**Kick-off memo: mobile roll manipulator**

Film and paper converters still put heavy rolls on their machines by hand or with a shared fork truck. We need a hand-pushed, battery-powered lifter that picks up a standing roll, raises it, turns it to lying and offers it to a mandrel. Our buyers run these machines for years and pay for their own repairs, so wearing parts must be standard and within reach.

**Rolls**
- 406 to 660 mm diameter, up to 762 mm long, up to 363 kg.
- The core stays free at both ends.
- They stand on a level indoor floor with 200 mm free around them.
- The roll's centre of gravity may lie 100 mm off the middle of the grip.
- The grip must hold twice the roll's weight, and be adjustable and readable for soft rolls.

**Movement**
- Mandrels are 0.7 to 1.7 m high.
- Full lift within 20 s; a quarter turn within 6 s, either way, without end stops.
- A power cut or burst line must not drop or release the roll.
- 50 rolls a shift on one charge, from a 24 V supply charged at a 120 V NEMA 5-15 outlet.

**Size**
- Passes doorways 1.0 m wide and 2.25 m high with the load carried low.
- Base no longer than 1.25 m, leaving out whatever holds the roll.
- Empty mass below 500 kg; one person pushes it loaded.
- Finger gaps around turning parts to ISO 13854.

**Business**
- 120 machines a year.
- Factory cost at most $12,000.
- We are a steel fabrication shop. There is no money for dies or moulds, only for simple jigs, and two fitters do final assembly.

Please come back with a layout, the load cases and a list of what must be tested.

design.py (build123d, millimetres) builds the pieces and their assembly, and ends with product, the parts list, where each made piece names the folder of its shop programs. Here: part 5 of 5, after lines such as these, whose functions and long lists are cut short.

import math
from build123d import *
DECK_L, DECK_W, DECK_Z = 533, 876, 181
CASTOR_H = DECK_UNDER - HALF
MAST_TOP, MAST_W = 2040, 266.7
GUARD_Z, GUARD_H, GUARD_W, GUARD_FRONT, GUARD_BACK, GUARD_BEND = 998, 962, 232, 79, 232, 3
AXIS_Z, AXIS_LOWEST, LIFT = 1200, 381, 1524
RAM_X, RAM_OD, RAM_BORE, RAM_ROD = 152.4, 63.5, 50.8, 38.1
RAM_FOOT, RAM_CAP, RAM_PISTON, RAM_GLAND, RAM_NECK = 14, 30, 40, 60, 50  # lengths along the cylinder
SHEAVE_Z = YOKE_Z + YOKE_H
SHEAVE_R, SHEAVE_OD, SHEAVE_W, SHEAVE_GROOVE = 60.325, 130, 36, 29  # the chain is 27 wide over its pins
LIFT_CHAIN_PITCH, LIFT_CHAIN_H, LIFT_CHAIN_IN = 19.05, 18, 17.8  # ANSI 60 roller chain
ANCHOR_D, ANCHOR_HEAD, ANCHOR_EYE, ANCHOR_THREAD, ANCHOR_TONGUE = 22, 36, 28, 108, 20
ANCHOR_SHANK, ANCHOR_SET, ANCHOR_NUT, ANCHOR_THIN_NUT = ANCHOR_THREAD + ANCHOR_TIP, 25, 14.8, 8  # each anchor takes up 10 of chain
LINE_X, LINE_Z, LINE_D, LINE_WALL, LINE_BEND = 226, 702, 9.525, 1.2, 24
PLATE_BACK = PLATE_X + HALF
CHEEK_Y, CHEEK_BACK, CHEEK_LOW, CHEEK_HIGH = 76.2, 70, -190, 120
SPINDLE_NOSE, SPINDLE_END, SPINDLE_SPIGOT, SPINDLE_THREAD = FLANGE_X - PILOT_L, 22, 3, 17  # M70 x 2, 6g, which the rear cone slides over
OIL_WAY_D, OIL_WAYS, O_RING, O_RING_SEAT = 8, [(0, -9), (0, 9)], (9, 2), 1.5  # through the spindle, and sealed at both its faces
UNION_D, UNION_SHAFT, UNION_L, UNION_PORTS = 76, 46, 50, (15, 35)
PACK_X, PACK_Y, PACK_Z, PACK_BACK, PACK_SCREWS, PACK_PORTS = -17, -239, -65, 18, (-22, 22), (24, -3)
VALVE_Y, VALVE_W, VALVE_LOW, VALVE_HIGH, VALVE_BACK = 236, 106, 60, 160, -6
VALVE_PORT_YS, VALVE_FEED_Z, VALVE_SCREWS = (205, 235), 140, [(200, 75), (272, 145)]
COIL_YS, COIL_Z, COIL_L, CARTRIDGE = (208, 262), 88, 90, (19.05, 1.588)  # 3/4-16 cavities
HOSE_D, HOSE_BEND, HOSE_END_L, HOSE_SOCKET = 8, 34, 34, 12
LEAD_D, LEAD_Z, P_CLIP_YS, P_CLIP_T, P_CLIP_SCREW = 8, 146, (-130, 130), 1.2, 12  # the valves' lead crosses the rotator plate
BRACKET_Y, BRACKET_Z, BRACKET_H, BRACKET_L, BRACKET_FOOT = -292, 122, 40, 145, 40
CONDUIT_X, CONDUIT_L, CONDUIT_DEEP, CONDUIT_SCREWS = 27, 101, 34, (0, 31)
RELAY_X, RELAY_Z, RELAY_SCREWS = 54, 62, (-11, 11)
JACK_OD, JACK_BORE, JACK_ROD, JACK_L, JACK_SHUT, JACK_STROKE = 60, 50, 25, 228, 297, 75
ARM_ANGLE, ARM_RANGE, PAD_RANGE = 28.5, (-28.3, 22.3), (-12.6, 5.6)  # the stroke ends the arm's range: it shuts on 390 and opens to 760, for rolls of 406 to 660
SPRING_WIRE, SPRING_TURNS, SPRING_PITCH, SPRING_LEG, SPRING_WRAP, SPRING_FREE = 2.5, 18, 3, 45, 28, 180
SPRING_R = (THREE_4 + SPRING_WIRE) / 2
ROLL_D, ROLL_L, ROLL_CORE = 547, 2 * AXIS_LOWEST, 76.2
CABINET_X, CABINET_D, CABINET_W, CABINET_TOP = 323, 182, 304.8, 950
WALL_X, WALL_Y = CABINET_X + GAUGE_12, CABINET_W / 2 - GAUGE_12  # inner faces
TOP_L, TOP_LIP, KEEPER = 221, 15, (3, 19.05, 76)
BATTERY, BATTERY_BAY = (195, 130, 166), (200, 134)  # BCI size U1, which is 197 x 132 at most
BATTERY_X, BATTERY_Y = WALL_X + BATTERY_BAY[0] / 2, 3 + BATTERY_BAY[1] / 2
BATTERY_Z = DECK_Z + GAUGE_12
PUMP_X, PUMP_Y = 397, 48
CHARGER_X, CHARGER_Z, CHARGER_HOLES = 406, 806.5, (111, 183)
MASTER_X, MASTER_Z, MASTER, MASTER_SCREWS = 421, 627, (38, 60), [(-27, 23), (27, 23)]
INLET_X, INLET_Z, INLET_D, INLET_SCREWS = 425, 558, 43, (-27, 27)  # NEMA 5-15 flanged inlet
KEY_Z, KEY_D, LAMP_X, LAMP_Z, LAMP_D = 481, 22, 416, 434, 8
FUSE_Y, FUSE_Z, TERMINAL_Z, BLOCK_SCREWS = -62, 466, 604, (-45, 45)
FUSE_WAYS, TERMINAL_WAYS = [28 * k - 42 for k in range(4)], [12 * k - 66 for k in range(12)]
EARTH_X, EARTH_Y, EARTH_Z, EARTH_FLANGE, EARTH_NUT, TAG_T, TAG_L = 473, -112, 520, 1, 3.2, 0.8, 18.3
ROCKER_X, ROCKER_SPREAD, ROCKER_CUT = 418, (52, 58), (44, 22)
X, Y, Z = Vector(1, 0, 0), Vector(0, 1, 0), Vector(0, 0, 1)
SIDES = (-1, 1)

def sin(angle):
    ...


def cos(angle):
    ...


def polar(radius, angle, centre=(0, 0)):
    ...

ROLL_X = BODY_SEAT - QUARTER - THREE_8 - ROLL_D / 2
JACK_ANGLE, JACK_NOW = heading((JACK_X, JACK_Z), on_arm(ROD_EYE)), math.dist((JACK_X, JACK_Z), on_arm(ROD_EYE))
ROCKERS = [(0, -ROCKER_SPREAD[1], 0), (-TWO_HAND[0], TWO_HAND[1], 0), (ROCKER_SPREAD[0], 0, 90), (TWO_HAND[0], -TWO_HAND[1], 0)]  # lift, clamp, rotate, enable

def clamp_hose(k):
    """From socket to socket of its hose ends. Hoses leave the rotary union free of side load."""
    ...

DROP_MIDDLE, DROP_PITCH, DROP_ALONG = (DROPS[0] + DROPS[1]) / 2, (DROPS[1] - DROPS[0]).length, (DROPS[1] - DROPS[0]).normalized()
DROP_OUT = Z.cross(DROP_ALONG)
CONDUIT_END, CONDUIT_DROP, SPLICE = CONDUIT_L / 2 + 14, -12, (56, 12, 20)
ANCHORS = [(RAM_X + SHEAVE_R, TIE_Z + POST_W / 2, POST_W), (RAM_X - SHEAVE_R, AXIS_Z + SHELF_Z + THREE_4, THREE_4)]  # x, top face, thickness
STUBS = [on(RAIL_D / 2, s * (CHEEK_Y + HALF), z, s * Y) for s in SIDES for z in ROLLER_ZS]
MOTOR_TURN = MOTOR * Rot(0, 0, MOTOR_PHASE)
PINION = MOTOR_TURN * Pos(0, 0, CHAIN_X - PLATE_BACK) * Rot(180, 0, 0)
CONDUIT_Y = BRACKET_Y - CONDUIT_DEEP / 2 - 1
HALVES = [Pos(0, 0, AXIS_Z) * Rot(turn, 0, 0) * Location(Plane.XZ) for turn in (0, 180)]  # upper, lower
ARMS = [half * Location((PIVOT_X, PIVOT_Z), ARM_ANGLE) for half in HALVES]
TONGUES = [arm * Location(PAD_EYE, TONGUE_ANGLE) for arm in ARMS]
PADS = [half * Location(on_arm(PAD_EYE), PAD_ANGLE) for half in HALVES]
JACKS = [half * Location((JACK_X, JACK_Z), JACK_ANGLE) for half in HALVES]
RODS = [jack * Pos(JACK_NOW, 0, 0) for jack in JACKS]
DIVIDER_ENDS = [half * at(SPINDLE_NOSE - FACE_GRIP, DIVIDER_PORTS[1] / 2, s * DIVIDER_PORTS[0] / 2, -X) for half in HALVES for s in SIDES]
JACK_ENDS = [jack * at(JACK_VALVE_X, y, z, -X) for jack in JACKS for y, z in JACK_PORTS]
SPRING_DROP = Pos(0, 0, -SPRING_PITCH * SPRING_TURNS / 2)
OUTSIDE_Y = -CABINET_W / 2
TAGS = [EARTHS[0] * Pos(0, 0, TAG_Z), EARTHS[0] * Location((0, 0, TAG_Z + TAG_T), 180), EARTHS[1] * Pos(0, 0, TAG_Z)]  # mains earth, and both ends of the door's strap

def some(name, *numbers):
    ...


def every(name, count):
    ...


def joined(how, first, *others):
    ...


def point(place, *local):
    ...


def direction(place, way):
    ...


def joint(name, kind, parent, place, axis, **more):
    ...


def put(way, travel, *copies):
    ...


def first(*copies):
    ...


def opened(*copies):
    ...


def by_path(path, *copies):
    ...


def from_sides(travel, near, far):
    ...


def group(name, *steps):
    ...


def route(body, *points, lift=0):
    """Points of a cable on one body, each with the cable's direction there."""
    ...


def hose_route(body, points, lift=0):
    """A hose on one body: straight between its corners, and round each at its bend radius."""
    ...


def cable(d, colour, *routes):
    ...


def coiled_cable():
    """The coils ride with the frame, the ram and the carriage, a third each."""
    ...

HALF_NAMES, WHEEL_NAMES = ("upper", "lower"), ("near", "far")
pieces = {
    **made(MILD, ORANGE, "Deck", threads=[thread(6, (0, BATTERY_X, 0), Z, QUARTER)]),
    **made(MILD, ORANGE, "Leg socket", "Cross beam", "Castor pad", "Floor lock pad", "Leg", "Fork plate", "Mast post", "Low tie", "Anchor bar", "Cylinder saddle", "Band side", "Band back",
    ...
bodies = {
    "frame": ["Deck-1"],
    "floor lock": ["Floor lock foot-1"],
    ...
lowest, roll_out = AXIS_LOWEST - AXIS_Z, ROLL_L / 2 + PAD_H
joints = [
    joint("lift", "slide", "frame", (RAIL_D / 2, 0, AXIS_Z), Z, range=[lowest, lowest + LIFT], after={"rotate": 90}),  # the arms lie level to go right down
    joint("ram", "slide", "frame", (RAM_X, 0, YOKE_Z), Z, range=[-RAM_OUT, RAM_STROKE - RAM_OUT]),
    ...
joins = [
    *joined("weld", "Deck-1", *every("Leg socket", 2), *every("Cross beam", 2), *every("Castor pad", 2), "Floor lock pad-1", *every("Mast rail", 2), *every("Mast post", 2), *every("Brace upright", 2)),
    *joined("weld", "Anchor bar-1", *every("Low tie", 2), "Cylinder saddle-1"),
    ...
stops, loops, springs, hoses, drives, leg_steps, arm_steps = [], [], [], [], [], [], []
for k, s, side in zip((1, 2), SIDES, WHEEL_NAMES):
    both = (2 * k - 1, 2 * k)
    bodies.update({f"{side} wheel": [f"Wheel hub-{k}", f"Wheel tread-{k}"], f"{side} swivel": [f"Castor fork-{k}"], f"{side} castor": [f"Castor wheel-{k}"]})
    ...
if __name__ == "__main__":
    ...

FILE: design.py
    for k, name, half, arm, seat, pad_place, jack, rod_place in zip((1, 2), HALF_NAMES, HALVES, ARMS, TONGUES, PADS, JACKS, RODS):
        both, across, outward, along = (2 * k - 1, 2 * k), Vector(direction(half, Z)), Vector(direction(arm, Y)), Vector(direction(jack, X))
        jack_ends = some("Hose end", *[n + 4 for n in both])
        bodies.update({
            f"{name} arm": [*some("Arm cheek", *both), *some("Arm side", *both), f"Outer web-{k}", f"Inner web-{k}", f"Arm tongue-{k}", f"Pad spring-{k}"],
            f"{name} pad": [f"Arm pad-{k}", f"Arm lining-{k}", *some("Pad rib", *both)],
            **{f"{name} {pin.lower()} pin": [f"{pin} pin-{k}", *some(f"{pin} cross pin", *both)] for pin in ("Pivot", "Pad", "Base")},
            f"{name} cylinder": [f"Clamp cylinder-{k}", *jack_ends],
            f"{name} rod": [f"Clamp rod-{k}", f"Rod pin-{k}", f"Rod cross pin-{k}"],
        })
        joints += [
            joint(f"{name} arm", "hinge", "rotate", point(arm), across, range=list(ARM_RANGE), after={"load": roll_out}),
            joint(f"{name} pad", "hinge", f"{name} arm", point(pad_place), across, range=list(PAD_RANGE), after={"load": roll_out}),
            joint(f"{name} cylinder", "hinge", "rotate", point(jack), across),
            *[joint(f"{name} {pin} pin", "hinge", parent, point(place), across) for pin, parent, place in (("pivot", f"{name} arm", arm), ("pad", f"{name} pad", pad_place), ("base", "rotate", jack))],
            joint(f"{name} rod", "slide", f"{name} cylinder", point(rod_place), along, range=[JACK_SHUT - JACK_NOW, JACK_SHUT + JACK_STROKE - JACK_NOW]),
        ]
        loops += [{"between": [f"{name} rod", f"{name} arm"], "at": point(rod_place), "axis": list(across)}]
        stops += [{"joint": f"{name} pad", "at": angle, "between": [f"Arm pad-{k}", stop]} for angle, stop in zip(PAD_RANGE, (f"Arm tongue-{k}", f"Arm side-{both[0]}"))]
        coil_end = polar(SPRING_LEG, 180 + SPRING_WRAP, polar(SPRING_R, 90 + SPRING_WRAP))
        springs += [{"copy": f"Pad spring-{k}", "from": [f"{name} arm", point(seat * SPRING_DROP, SPRING_LEG, SPRING_R, 0)],
                     "to": [f"{name} pad", point(seat * SPRING_DROP, *coil_end, SPRING_PITCH * SPRING_TURNS)]}]
        drives += [{"joint": f"{name} arm", "by": [f"Clamp cylinder-{k}", f"Clamp rod-{k}"], "rated": 1700, "peak": 1730, "speed": 6.5, "brake": True}]
        joins += [
            *[pair for n in both for pair in joined("weld", f"Arm side-{n}", f"Arm cheek-{n}", f"Outer web-{k}", f"Inner web-{k}", f"Arm tongue-{k}")],
            *joined("weld", f"Arm tongue-{k}", f"Outer web-{k}", f"Inner web-{k}"),
            *joined("weld", f"Arm pad-{k}", *some("Pad rib", *both)),
            *joined("press", f"Pivot sleeve-{k}", *some("Flanged bush", *both)),
            *[link for pin in ("Pivot", "Pad", "Base") for link in joined("press", f"{pin} pin-{k}", *some(f"{pin} cross pin", *both))],
            [f"Rod cross pin-{k}", f"Rod pin-{k}", "press"], [f"Arm lining-{k}", f"Arm pad-{k}", "glue"],
        ]
        s = 3 - 2 * k
        for start, end in [(DIVIDER_ENDS[n - 1], JACK_ENDS[n - 1]) for n in both]:
            bend = Vector(point(start, 0, 0, HOSE_END_L + HOSE_BEND)) + s * HOSE_BEND * Z
            hoses += [cable(HOSE_D, "black rubber", route("rotate", *[point(start, 0, 0, HOSE_END_L - z) for z in (HOSE_SOCKET, 0)]), [["rotate", list(bend), list(s * Z)]],
                            route(f"{name} cylinder", *[point(end, 0, 0, HOSE_END_L - z) for z in (0, HOSE_SOCKET)]))]
        toward_roll = -Vector(direction(pad_place, Y))
        arm_steps += [
            group(f"{name} cylinder", first(f"Clamp cylinder-{k}", f"Clamp rod-{k}"), put(-along, 15, *jack_ends)),
            put(along, 300, f"@{name} cylinder"), put(-Y, 180, f"Base pin-{k}"), put(s * Z, 35, *some("Base cross pin", *both)),
            group(f"{name} arm", first(f"Outer web-{k}"), *[put(way * across, 20, f"{piece}-{n}") for piece in ("Arm side", "Arm cheek") for n, way in zip(both, (1, -1))],
                  put(-outward, 120, f"Inner web-{k}"), put(-Vector(direction(seat, X)), 20, f"Arm tongue-{k}")),
            put(outward, 120, f"@{name} arm"), put(-Y, 215, f"Pivot pin-{k}"), put(-Vector(direction(arm, X)), 45, *some("Pivot cross pin", *both)),
            put(-Y, 180, f"Rod pin-{k}"), by_path([-70 * along, -130 * Vector(direction(jack, Y))], f"Rod cross pin-{k}"),
            group(f"{name} pad", first(f"Arm pad-{k}"), put(-toward_roll, 30, *some("Pad rib", *both)), put(toward_roll, 30, f"Arm lining-{k}")),
            put(-Vector(direction(seat, X)), 80, f"Pad spring-{k}"), put(toward_roll, 60, f"@{name} pad"), put(-Y, 190, f"Pad pin-{k}"),
            put(-Vector(direction(pad_place, X)), 35, *some("Pad cross pin", *both)),
        ]

    anchor_steps = [[put(Z, ANCHOR_SHANK - ANCHOR_SET + 5, f"@anchor {k}"), *[put(-Z, 85, copy) for copy in (f"Anchor washer-{2 * k}", f"Anchor nut-{k}", f"Anchor lock nut-{2 * k}")],
                     opened(f"Anchor split pin-{k}")] for k in (1, 2)]
    order = [
        first("Deck-1"), put(-Z, 90, *every("Leg socket", 2)), put(-Z, 90, *every("Cross beam", 2), *every("Castor pad", 2), "Floor lock pad-1"),
        put(Z, 30, *every("Mast rail", 2), *every("Brace upright", 2)), put(Z, 30, *every("Mast post", 2)), put(X, 130, *every("Low tie", 2)), put(X, 40, "Anchor bar-1"), put(-X, 20, "Cylinder saddle-1"),
        *from_sides(20, some("Band side", 1, 3), some("Band side", 2, 4)), put(X, 30, *every("Band back", 2), "Cross bar-1", *every("Guard tab", 8)),
        *from_sides(30, ["Brace stub-1", "Handle-1"], ["Brace stub-2", "Handle-2"]), *from_sides(30, ["Brace slant-1"], ["Brace slant-2"]),
        *leg_steps, put(-Z, 30, "Floor lock-1", "Floor lock foot-1"), put(Z, 45, *every("Castor bolt", 8)),
        *[by_path([-drop * Z, 16 * s * Y, -CASTOR_H * Z], *some(piece, *range(k, count + 1, 2))) for piece, count, drop in (("Castor washer", 12, 15), ("Castor nut", 8, 13)) for k, s in zip((1, 2), SIDES)],
        put(-Z, CASTOR_H, *every("Floor lock bolt", 4)),

        group("lift cylinder", first("Lift cylinder-1", "Lift rod-1"), put(X, 20, "Velocity fuse-1"), put(Z, 20, "Flow valve-1"), put(Z, 20, "Lift fitting-1"),
              group("yoke", first("Yoke base-1"), *from_sides(20, ["Yoke side-1"], ["Yoke side-2"])), put(Z, 20, "@yoke"), put(Z, 160, "Yoke screw-1")),
        put(-X, 300, "@lift cylinder"), put(Z, 30, *every("Cylinder screw", 2)), put(-X, 130, "U bolt-1"), put(X, 20, *every("U bolt nut", 2)),
        *[group(f"anchor {k}", first(f"Chain anchor-{k}"), *[put(-Z, ANCHOR_SHANK, f"Anchor {piece}-{2 * k - 1}") for piece in ("lock nut", "washer")], opened(f"Lift chain link-{k}")) for k in (1, 2)],
        *anchor_steps[0],

        group("carriage", first("Rotator plate-1"), put(X, 30, *every("Carriage cheek", 2)), put(X, 160, "Chain shelf-1"), put(Z, 30, "Carriage tie-1"), put(-X, 30, *every("Cover rail", 2)), put(X, 30, "Tube stay-1"),
              *from_sides(30, some("Roller stub", 1, 2), some("Roller stub", 3, 4)),
              *[group(f"roller {k}", first(f"Mast roller-{k}"), put(direction(stub_place, Z), 25, f"Roller inner race-{k}", f"Roller outer race-{k}")) for k, stub_place in enumerate(STUBS, 1)],
              *from_sides(40, ["@roller 1", "@roller 2"], ["@roller 3", "@roller 4"]),
              opened(*every("Circlip", 4)), *from_sides(75, some("Thrust button", 1, 2), some("Thrust button", 3, 4)), *from_sides(25, some("Button nut", 3, 4), some("Button nut", 1, 2)),
              # A sleeve through the open rear end backs the front cone while the spindle is pressed in; spacer and rear cone then slide on.
              group("spindle", first("Bearing housing-1"), put(-X, 50, "Bearing cup-1"), put(X, 50, "Bearing cup-2"), put(-X, 50, "Bearing cone-1"), put(-X, 20, "Shaft seal-1"),
                    put(-X, 130, "Spindle-1"), put(X, 80, "Cone spacer-1"), put(X, 60, "Bearing cone-2"), put(X, 30, "Seal ring-1"), put(X, 30, "Shaft seal-2"), put(X, 20, "Bearing nut-1")),
              put(-X, 110, "@spindle"), put(X, 30, *every("Housing screw", 4)), put(Z, 70, "Grease nipple-1"),
              group("union", first("Union rotor-1", "Union body-1"), put(Z, 15, *some("Hose end", 11, 12)), put(-X, 10, *every("O-ring", 2))),
              put(X, 60, "@union"), put(X, 65, *every("Union screw", 4)), put(-Z, 80, "Torque rod-1"),
              *anchor_steps[1],
              group("junction", first("Junction bracket-1"), put(-Y, 20, "Conduit body-1", "Contactor-1"), put(Y, 12, *every("Junction screw", 4)), put(X, 15, "Cable gland-1")),
              put(-Y, 60, "@junction"), put(X, 15, *every("Bracket screw", 2)),
              group("motor", first("Rotation motor-1", "Motor brake-1", "Motor valve-1", "Motor shaft-1"), put(direction(MOTOR_TURN, X), 10, "Key-1"), put(Z, 15, *every("Needle valve", 2))),
              put(X, 80, "@motor"), put(-X, 30, *every("Motor screw", 4)), put(-X, 40, "Motor sprocket-1"), put(direction(PINION, Y), 15, "Set screw-1"),
              group("idler", first("Idler bolt-1"), put(X, 85, "Idler sprocket-1", "Idler bearing-1"), put(X, 65, "Idler spacer-1")),
              put(-X, 45, "@idler"), put(X, 30, "Idler washer-1"), put(X, 30, "Idler nut-1"),
              group("pack", first("Pack manifold-1", "Pack motor-1", "Pack tank-1", "Pack cap-1"), put(X, 15, *some("Tube fitting", 5, 6))), by_path([3 * X, -320 * Z], "@pack"),
              group("valves", first("Valve block-1"), put(X, 40, *every("Solenoid valve", 2)), put(Z, 15, *every("Tube fitting", 2), *some("Hose end", 9, 10)), put(X, 15, *some("Tube fitting", 3, 4)),
                    put(-Z, 15, *some("Tube fitting", 7, 8)), put(-Z, 15, *every("Regulator tube", 2)),
                    group("regulator", first("Regulator-1"), put(Z, 15, "Gauge-1", *some("Tube fitting", 9, 10)), put(-Y, 15, "Accumulator-1")), put(-Z, 20, "@regulator")),
              put(X, 40, "@valves"), put(-X, 30, *every("Block screw", 4), *every("Regulator screw", 2)),
              group("motor tubes", first("Motor tube A-1", "Motor tube B-1"), put(-X, 20, *every("Tube post", 2)), put(X, 20, *every("Tube cap", 2)), put(X, 10, *every("Tube clamp washer", 2)), put(X, 30, *every("Tube cap screw", 2))),
              put(Z, 60, "@motor tubes"), put(X, 10, *some("Tube clamp washer", 5, 6, 7, 8)), put(X, 35, *every("Tube post screw", 4)),
              put(X, 12, "Pressure tube-1", "Return tube-1"), put(X, 20, *some("Tube cap", 3, 4)), put(X, 10, *some("Tube clamp washer", 3, 4)), put(X, 30, *some("Tube cap screw", 3, 4)),
              by_path([-28 * Z, -6 * DROP_OUT, -50 * DROP_ALONG, 120 * X], "Drop clamp-1"), *[put(DROP_OUT, 35, copy) for copy in ("Drop clamp-2", "Tube clamp washer-9", "Drop clamp screw-1")],
              put(X, 15, *every("Lead clip", 2)), put(X, 15, *every("Lead clip screw", 2))),
        put(Z, MAST_TOP - AXIS_Z - CHEEK_LOW + 20, "@carriage"),
        put(Z, 30, *every("Stop block", 2)), put(Y, 45, *some("Stop screw", 1, 2)), put(-Y, 45, *some("Stop screw", 3, 4)),
        group("sheave", first("Sheave-1"), put(Y, 35, "Bush-1")), put(Z, 110, "@sheave"), put(-Y, 70, "Sheave pin-1"), opened("Circlip-5"), put(-Y, 62, "Chain keeper-1"),

        group("clamp body", first("Hub plate-1"), put(-X, 10, "Chain guard-1"), put(-X, 30, *every("Body plate", 2)), put(-Y, 160, *every("Pivot sleeve", 2)),
              *from_sides(25, some("Flanged bush", 2, 3), some("Flanged bush", 1, 4)), put(X, 20, "Large sprocket-1"), put(-X, 45, *every("Sprocket bolt", 4)), put(X, 20, *every("Sprocket nut", 4))),
        put(-X, 60, "@clamp body"), put(-X, 45, *every("Hub screw", 6)), {"put": ["Drive chain-1"], "in_place": "wound"},
        put(Z, 300, "Upper cover-1"), put(-Z, 170, "Lower cover-1"), *from_sides(12, some("Cover screw", 1, 2, 3, 4), some("Cover screw", 5, 6, 7, 8)),
        group("divider", first("Flow divider-1"), put(X, 10, *some("O-ring", 3, 4))), put(-X, 200, "@divider"), put(-X, 60, *every("Divider screw", 4)), put(-X, 15, *every("Hose end", 4)),
        group("back pad", first("Back pad-1"), put(X, 30, *every("Back rib", 2)), put(-X, 30, "Back lining-1")), put(-X, 90, "@back pad"),
        put(-Z, 250, *some("Back pad shim", 1, 3)), put(Z, 250, *some("Back pad shim", 2, 4)),
        *[step for piece in ("Back pad washer", "Back pad bolt") for step in from_sides(32, some(piece, 1, 2), some(piece, 3, 4))], *arm_steps,

        put(Z, 15, "Lift tube-1"),
        group("cabinet", first("Cabinet shell-1"), put(-Z, 20, "Cabinet floor-1"), put(Z, 20, "Cabinet top-1"), put(X, 20, "Latch keeper-1"), put(Y, 10, *every("Hinge nut", 4)),
              *[put(Y, 15, copy) for copy in ("Earth stud-1", "Earth nut-1", *some("Ring terminal", 1, 2), "Earth lock nut-1")],
              put(X, 190, "Fuse block-1", "Terminal strip-1"), put(-X, 15, *every("Terminal screw", 4), "Cable gland-2"), put(X, 15, "Gland nut-1"),
              put(Y, 70, "Charger-1"), put(Y, 20, "Master switch-1", "Master paddle-1"), put(-Y, 50, "Charging inlet-1", "Key switch-1", "Charge lamp-1"),
              put(-Y, 15, *every("Charger screw", 4), *every("Master screw", 2), *every("Inlet screw", 2)), put(Y, 40, *every("Inlet nut", 2), "Key switch nut-1", "Lamp nut-1"),
              put(X, 190, "Lift manifold-1", "Lift motor-1", "Lift tank-1"), put(Y, 10, *every("Pump washer", 2)), put(Y, 25, *every("Pump bolt", 2)), put(-X, 20, "Lift fitting-2"),
              *[put(Z, 35, f"Rocker switch-{k}", top) for k, top in enumerate([*every("White rocker", 3), "Red rocker-1"], 1)]),
        put(X, 250, "@cabinet"), put(Z, 15, *every("Floor screw", 4)), by_path([12 * Z, 60 * X, TOP_LIP * Z, 90 * X], "Battery rod-1"), by_path([TOP_LIP * Z, 220 * X], *every("Battery", 2)),
        by_path([17 * Z, 150 * X], "Battery bar-1"), by_path([15 * Z, 150 * X], "Battery nut-1"),
        group("door", first("Cabinet door-1"), put(-Y, 15, "Hinge fixed leaf-1", "Hinge moving leaf-1"), put(X, 40, "Latch barrel-1", "Latch knob-1"), put(-X, 30, "Latch nut-1"),
              put(-X, 10, "Latch cam-1"), put(-X, 12, "Latch screw-1"), *[put(-X, 15, copy) for copy in ("Earth stud-2", "Earth nut-2", "Ring terminal-3", "Earth lock nut-2")]),
        by_path([-12 * Y, 200 * X], "@door"), put(-Y, 12, *every("Hinge screw", 4)),
        put(Z, MAST_TOP - GUARD_Z + 10, "Mast guard-1"), *from_sides(10, some("Guard washer", 1, 2, 3, 4), some("Guard washer", 5, 6, 7, 8)),
        *from_sides(12, some("Guard screw", 1, 2, 3, 4), some("Guard screw", 5, 6, 7, 8)), put(-Y, ROLL_L, "Roll-1"),
    ]

    chain_ends = [Vector(x, 0, z + ANCHOR_SET + ANCHOR_EYE + LIFT_CHAIN_PITCH) for x, z, _ in ANCHORS]
    lift_chain = [["frame", list(chain_ends[0]), list(Z)],
                  *[["ram", [RAM_X + SHEAVE_R * cos(a), 0, SHEAVE_Z + SHEAVE_R * sin(a)], [-sin(a), 0, cos(a)]] for a in range(0, 181, 45)], ["lift", list(chain_ends[1]), list(-Z)]]

    post_z, post_x, fuse_x, strip_x = BATTERY_Z + BATTERY[2] + 10, BATTERY_X + 75, WALL_X + 36, WALL_X + 22
    fuses, strip, lead_x = [FUSE_Z + z for z in FUSE_WAYS], [TERMINAL_Z + z for z in TERMINAL_WAYS], PLATE_BACK + P_CLIP_T + LEAD_D / 2
    tag_ends = [[point(place, TAG_L + run, 0, 2) for run in (0, 10)] for place in TAGS]
    outer, inner, charger_z, rocker_z = FUSE_Y - 10, FUSE_Y + 10, CHARGER_Z - CHARGER_HOLES[1] / 2 - 11, CABINET_TOP - 26
    RED, DARK, GREY, GREEN = "#b01818 plastic", "black rubber", "grey plastic", "green plastic"

    product = {
        "name": "Mobile roll manipulator with powered lift, clamp and rotation",
        "yearly": 120,
        "pieces": pieces,
        "bodies": bodies,
        "joins": joins,
        "joints": joints,
        "stops": stops,
        "loops": loops,
        "springs": springs,
        "couples": [
            {"follows": "ram", "drive": "lift", "ratio": 0.5, "cable": True},
            {"follows": "motor", "drive": "rotate", "between": ["Motor sprocket-1", "Large sprocket-1"], "belt": "Drive chain-1"},
            {"follows": "idler", "drive": "rotate", "between": ["Idler sprocket-1", "Large sprocket-1"], "belt": "Drive chain-1", "crossed": True},
        ],
        "rolls": {"along": [-1, 0, 0], "wheels": [[f"{side} {kind}", f"{tyre}-{k}"] for k, side in enumerate(WHEEL_NAMES, 1) for kind, tyre in (("wheel", "Wheel tread"), ("castor", "Castor wheel"))]},
        # Lift: 59 bar on the 50.8 bore, halved by the chain; the rated roll takes 56, and the relief opens at 63, which is 120% of that roll.
        # It lowers at the power unit's 6 l/min. A burst line would pass the flow valve's 12, and so shuts the velocity fuse at 9.
        # Rotation: 160 cc through 57:13, at 43 bar and at the cross relief. Its counterbalance valves stop it. The motor's brake, which a shuttle valve frees from 18 bar
        # of driving pressure, then holds 700 N m at the clamp, also without power; the smallest rated roll, taken from the floor 178 off its middle, asks 635.
        # Arms: 140 bar on the 50 bore, at the shortest lever; the three pads press with 18 to 20 kN, and their friction holds three times the rated load.
        # The valve block's check shuts in the regulator, so that the gauge reads the held grip and the accumulator keeps it up. It is charged below the lowest setting:
        # after 10 cc have been lost, 94 bar are left of 140, 37 of 43, and 18.7 of 20.
        "drives": [
            {"joint": "lift", "by": ["Lift cylinder-1", "Lift rod-1"], "rated": 6000, "peak": 6400, "speed": 90, "brake": True},
            {"joint": "rotate", "by": ["Rotation motor-1", "Motor shaft-1"], "rated": 400, "peak": 600, "speed": 18, "brake": True},
            *drives,
        ],
        # The rating holds with the legs right in: the machine's weight has four times the moment about the front axle that the largest rated roll has.
        "tools": [{"on": "Back pad-1", "at": [ROLL_X, 0, AXIS_Z], "payload_kg": 363}],
        # Supply: two 12 V 35 Ah batteries in series, 24 V. The master disconnect is the stop: it drops both pumps and all coils, and check valves hold the load.
        # Lift rail, 150 A fuse: lift motor (45 A at the rated load, 90 A at full power) by the contactor on it, 25 mm2 leads.
        # Carriage rail, 40 A fuse: pack motor (32 A) by the carriage's contactor, 6 mm2 cores of the coiled cable.
        # Control rail, 10 A fuse and key switch: the rockers feed both contactors, the lowering coil and four valve coils (0.9 A each), 1 mm2 cores.
        # Terminals from below: control plus, lift contactor, lowering coil, unclamp request, unclamp coil, clamp request, two rotation coils, carriage contactor, clamp coil, minus, carriage plus.
        # The red rocker bridges each request to its coil, one with each pole, so that closing and letting go both take two switches held together.
        # Charging: 120 V 2.5 A from the inlet to the fused charger; 24 V 8 A through a 10 A fuse to the batteries; the charger feeds the lamp. Cabinet and door each have an earth stud.
        "cables": [
            cable(LIFT_CHAIN_H, "blackened steel", lift_chain),
            {"d": 14, "finish": DARK, "through": coiled_cable()},
            *hoses,
            *[cable(HOSE_D, DARK, hose_route("lift", clamp_hose(k), lift=AXIS_Z)) for k in (0, 1)],
            cable(9, DARK, route("frame", (BATTERY_X - 75, -BATTERY_Y, post_z), (BATTERY_X - 78, -35, post_z + 8), (BATTERY_X - 78, 35, post_z + 8), (BATTERY_X - 75, BATTERY_Y, post_z))),
            cable(9, RED, route("frame", (post_x, -BATTERY_Y, post_z), (post_x - 10, -BATTERY_Y, 395), (440, outer, fuses[0]), (fuse_x, outer, fuses[0]))),
            cable(9, RED, route("frame", (fuse_x, inner, fuses[0]), (400, inner, 440), (MASTER_X, inner, 500), (MASTER_X, -56, 585), (MASTER_X, 58 - WALL_Y, MASTER_Z - 15))),
            cable(9, RED, route("frame", (MASTER_X, 58 - WALL_Y, MASTER_Z + 15), (450, -55, 645), (498, -10, 680), (500, 25, 800), (496, 35, 860), (PUMP_X + 70, PUMP_Y - 11, LINE_Z + 137))),
            cable(9, DARK, route("frame", (PUMP_X, PUMP_Y - 71, LINE_Z + 170), (420, -48, 865), (485, -45, 810), (505, -35, 680), (505, -10, 450), (post_x, 55, 395), (post_x, BATTERY_Y, post_z))),
            cable(5, RED, route("frame", (MASTER_X, 58 - WALL_Y, MASTER_Z + 15), (398, -74, 620), (390, outer, 490), (fuse_x, outer, fuses[1]))),
            cable(5, RED, route("frame", (fuse_x, inner, fuses[1]), (382, -42, 480), (382, -36, 640), (strip_x, inner, strip[11]))),
            cable(5, DARK, route("frame", (PUMP_X, PUMP_Y - 71, LINE_Z + 170), (375, -42, 850), (362, -34, 710), (368, -40, 668), (strip_x, inner, strip[10]))),
            cable(3, RED, route("frame", (fuse_x, outer, fuses[1]), (376, outer, sum(fuses[1:3]) / 2), (fuse_x, outer, fuses[2]))),
            cable(3, RED, route("frame", (fuse_x, inner, fuses[2]), (400, -64, 486), (INLET_X - 4, -95, KEY_Z), (INLET_X - 4, OUTSIDE_Y + 38, KEY_Z))),
            cable(3, RED, route("frame", (INLET_X + 4, OUTSIDE_Y + 38, KEY_Z), (INLET_X + 4, -92, KEY_Z + 12), (380, -82, 530), (strip_x, outer, strip[0]))),
            *[cable(5, GREY, route("frame", (ROCKER_X + x, y, rocker_z), (ROCKER_X + x - 8, max(y - 12, -84), 910), (365, -48 - 6 * n, 900), (340, -40 - 7 * n, 820), (342, -40 - 7 * n, 710), (376, inner, 680),
                                   (374, inner, strip[way] + 6), (strip_x, inner, strip[way]))) for n, ((x, y, _), way) in enumerate(zip(ROCKERS, (1, 5, 6, 4)))],
            cable(4, GREY, route("frame", (strip_x, outer, strip[2]), (385, -80, 590), (400, -84, 680), (PUMP_X + 35, -88, LINE_Z), (PUMP_X + 35, PUMP_Y - 120, LINE_Z))),
            cable(4, GREY, route("frame", (strip_x, outer, strip[1]), (392, -66, 590), (470, -62, 670), (478, -30, 760), (PUMP_X + 70, PUMP_Y - 21, LINE_Z + 95))),
            cable(7, DARK, route("frame", (INLET_X, OUTSIDE_Y + 42, INLET_Z), (440, -88, INLET_Z + 6), (468, -100, 600), (464, -125, 670), (464, -125, charger_z))),
            cable(3, GREEN, route("frame", (INLET_X, OUTSIDE_Y + 42, INLET_Z - 8), (440, -98, 548), (466, -118, 562), *tag_ends[0][::-1])),
            cable(3, GREEN, route("frame", *tag_ends[1], (476, -128, 470), (488, -104, 458)), route("door", (512, -104, 468), *tag_ends[2][::-1])),
            cable(3, RED, route("frame", (380, -135, charger_z), (378, -132, 620), (384, -90, 530), (fuse_x, outer, fuses[3]))),
            cable(3, RED, route("frame", (fuse_x, inner, fuses[3]), (386, -60, 490), (386, -66, 445), (fuse_x, outer, fuses[0]))),
            cable(3, DARK, route("frame", (388, -125, charger_z), (390, -112, 680), (380, -76, 668), (strip_x, outer, strip[10]))),
            cable(4, GREY, route("frame", (366, -140, charger_z), (366, -140, 520), (390, -118, 445), (LAMP_X, -116, LAMP_Z), (LAMP_X, OUTSIDE_Y + 18, LAMP_Z))),
            cable(5, DARK, route("lift", (CONDUIT_X + CONDUIT_DROP, CONDUIT_Y - 4, BRACKET_Z), (CONDUIT_X + CONDUIT_DROP, CONDUIT_Y - 4, 86), (10, -316, 70), (RELAY_X - 31, BRACKET_Y - 24, RELAY_Z), lift=AXIS_Z)),
            cable(4, GREY, route("lift", (CONDUIT_X + CONDUIT_DROP + 4.5, CONDUIT_Y, BRACKET_Z), (CONDUIT_X + CONDUIT_DROP + 4.5, CONDUIT_Y, 86), (30, -312, 83), (36, -315, 91),
                                 (RELAY_X - 10, BRACKET_Y - 24, RELAY_Z + 23), lift=AXIS_Z)),
            cable(7, DARK, route("lift", (RELAY_X + 31, BRACKET_Y - 24, RELAY_Z), (112, -305, 56), (116, -275, 28), (80, -258, 4), (PACK_X + 56, PACK_Y - 16, PACK_Z + 67), lift=AXIS_Z)),
            cable(5, DARK, route("lift", (CONDUIT_X + CONDUIT_DROP, CONDUIT_Y + 3, BRACKET_Z), (CONDUIT_X + CONDUIT_DROP, CONDUIT_Y + 3, 86), (10, -303, 45), (48, -280, 20), (62, -242, 14),
                                 (PACK_X + 56, PACK_Y + 6, PACK_Z + 67), lift=AXIS_Z)),
            cable(LEAD_D, DARK, route("lift", (CONDUIT_X - SPLICE[0] / 2, CONDUIT_Y, BRACKET_Z), (-12, CONDUIT_Y, BRACKET_Z), (-32, CONDUIT_Y, BRACKET_Z), (-42, CONDUIT_Y, BRACKET_Z + 1), (-57, -303, 140),
                                      (-59, -280, 148), (-62, -232, LEAD_Z), *[(lead_x, y + run, LEAD_Z) for y in P_CLIP_YS for run in (-10, 0, 10)], (-56, 158, 140), (-30, 168, 125), (8, 168, COIL_Z + 6), (VALVE_BACK + 20, COIL_YS[0] - 20, COIL_Z), lift=AXIS_Z)),
            *[cable(4, DARK, route("lift", (VALVE_BACK + 20, COIL_YS[0] - 20, COIL_Z), (VALVE_BACK + 24, COIL_YS[0] - 26, COIL_Z + 20), (x + 4, y - 14, COIL_Z + 33), (x, y, COIL_Z + 20), lift=AXIS_Z))
              for x, y in ((VALVE_BACK + 60, COIL_YS[0]), (VALVE_BACK + 20, COIL_YS[1]), (VALVE_BACK + 60, COIL_YS[1]))],
        ],
        "order": order,
        "show": [
            {"move": {"rotate": 90}, "seconds": 1},
            {"move": {"lift": lowest}, "seconds": 1.2},
            {"move": {"upper arm": ARM_RANGE[0], "lower arm": ARM_RANGE[0]}, "seconds": 0.6},
            {"move": {"upper arm": 0, "lower arm": 0}, "seconds": 0.6},
            {"move": {"lift": lowest + LIFT}, "seconds": 1.6},
            {"move": {"rotate": 0, "lift": 0}, "seconds": 1.2},
            {"move": {"roll": 400}, "seconds": 0.8},
        ],
        "carries": [{"on": ["Back lining-1", *every("Arm lining", 2)], "newtons": 3560}],
        "spec": {
            "grams": 400000,
            "volts": 24,
            "flows": [
                {"of": "oil", "bar": 63, "in": [WALL_X + 30, 0, LINE_Z], "out": [RAM_X, 0, DECK_Z + RAM_FOOT + RAM_CAP + 20], "bore": 4},
                {"of": "oil", "bar": 140, "in": [PACK_BACK - 20, PACK_Y + PACK_PORTS[0], AXIS_Z + PACK_Z], "out": [VALVE_BACK - 18, VALVE_PORT_YS[0], AXIS_Z + VALVE_FEED_Z], "bore": 3},
                *[{"of": "oil", "bar": 140, "in": [SPINDLE_END + x, 0, AXIS_Z + UNION_D / 2 + 5], "out": [SPINDLE_NOSE - 12, 0, AXIS_Z + z], "bore": 2} for x, (_, z) in zip(UNION_PORTS, OIL_WAYS)],
            ],
        },
    }
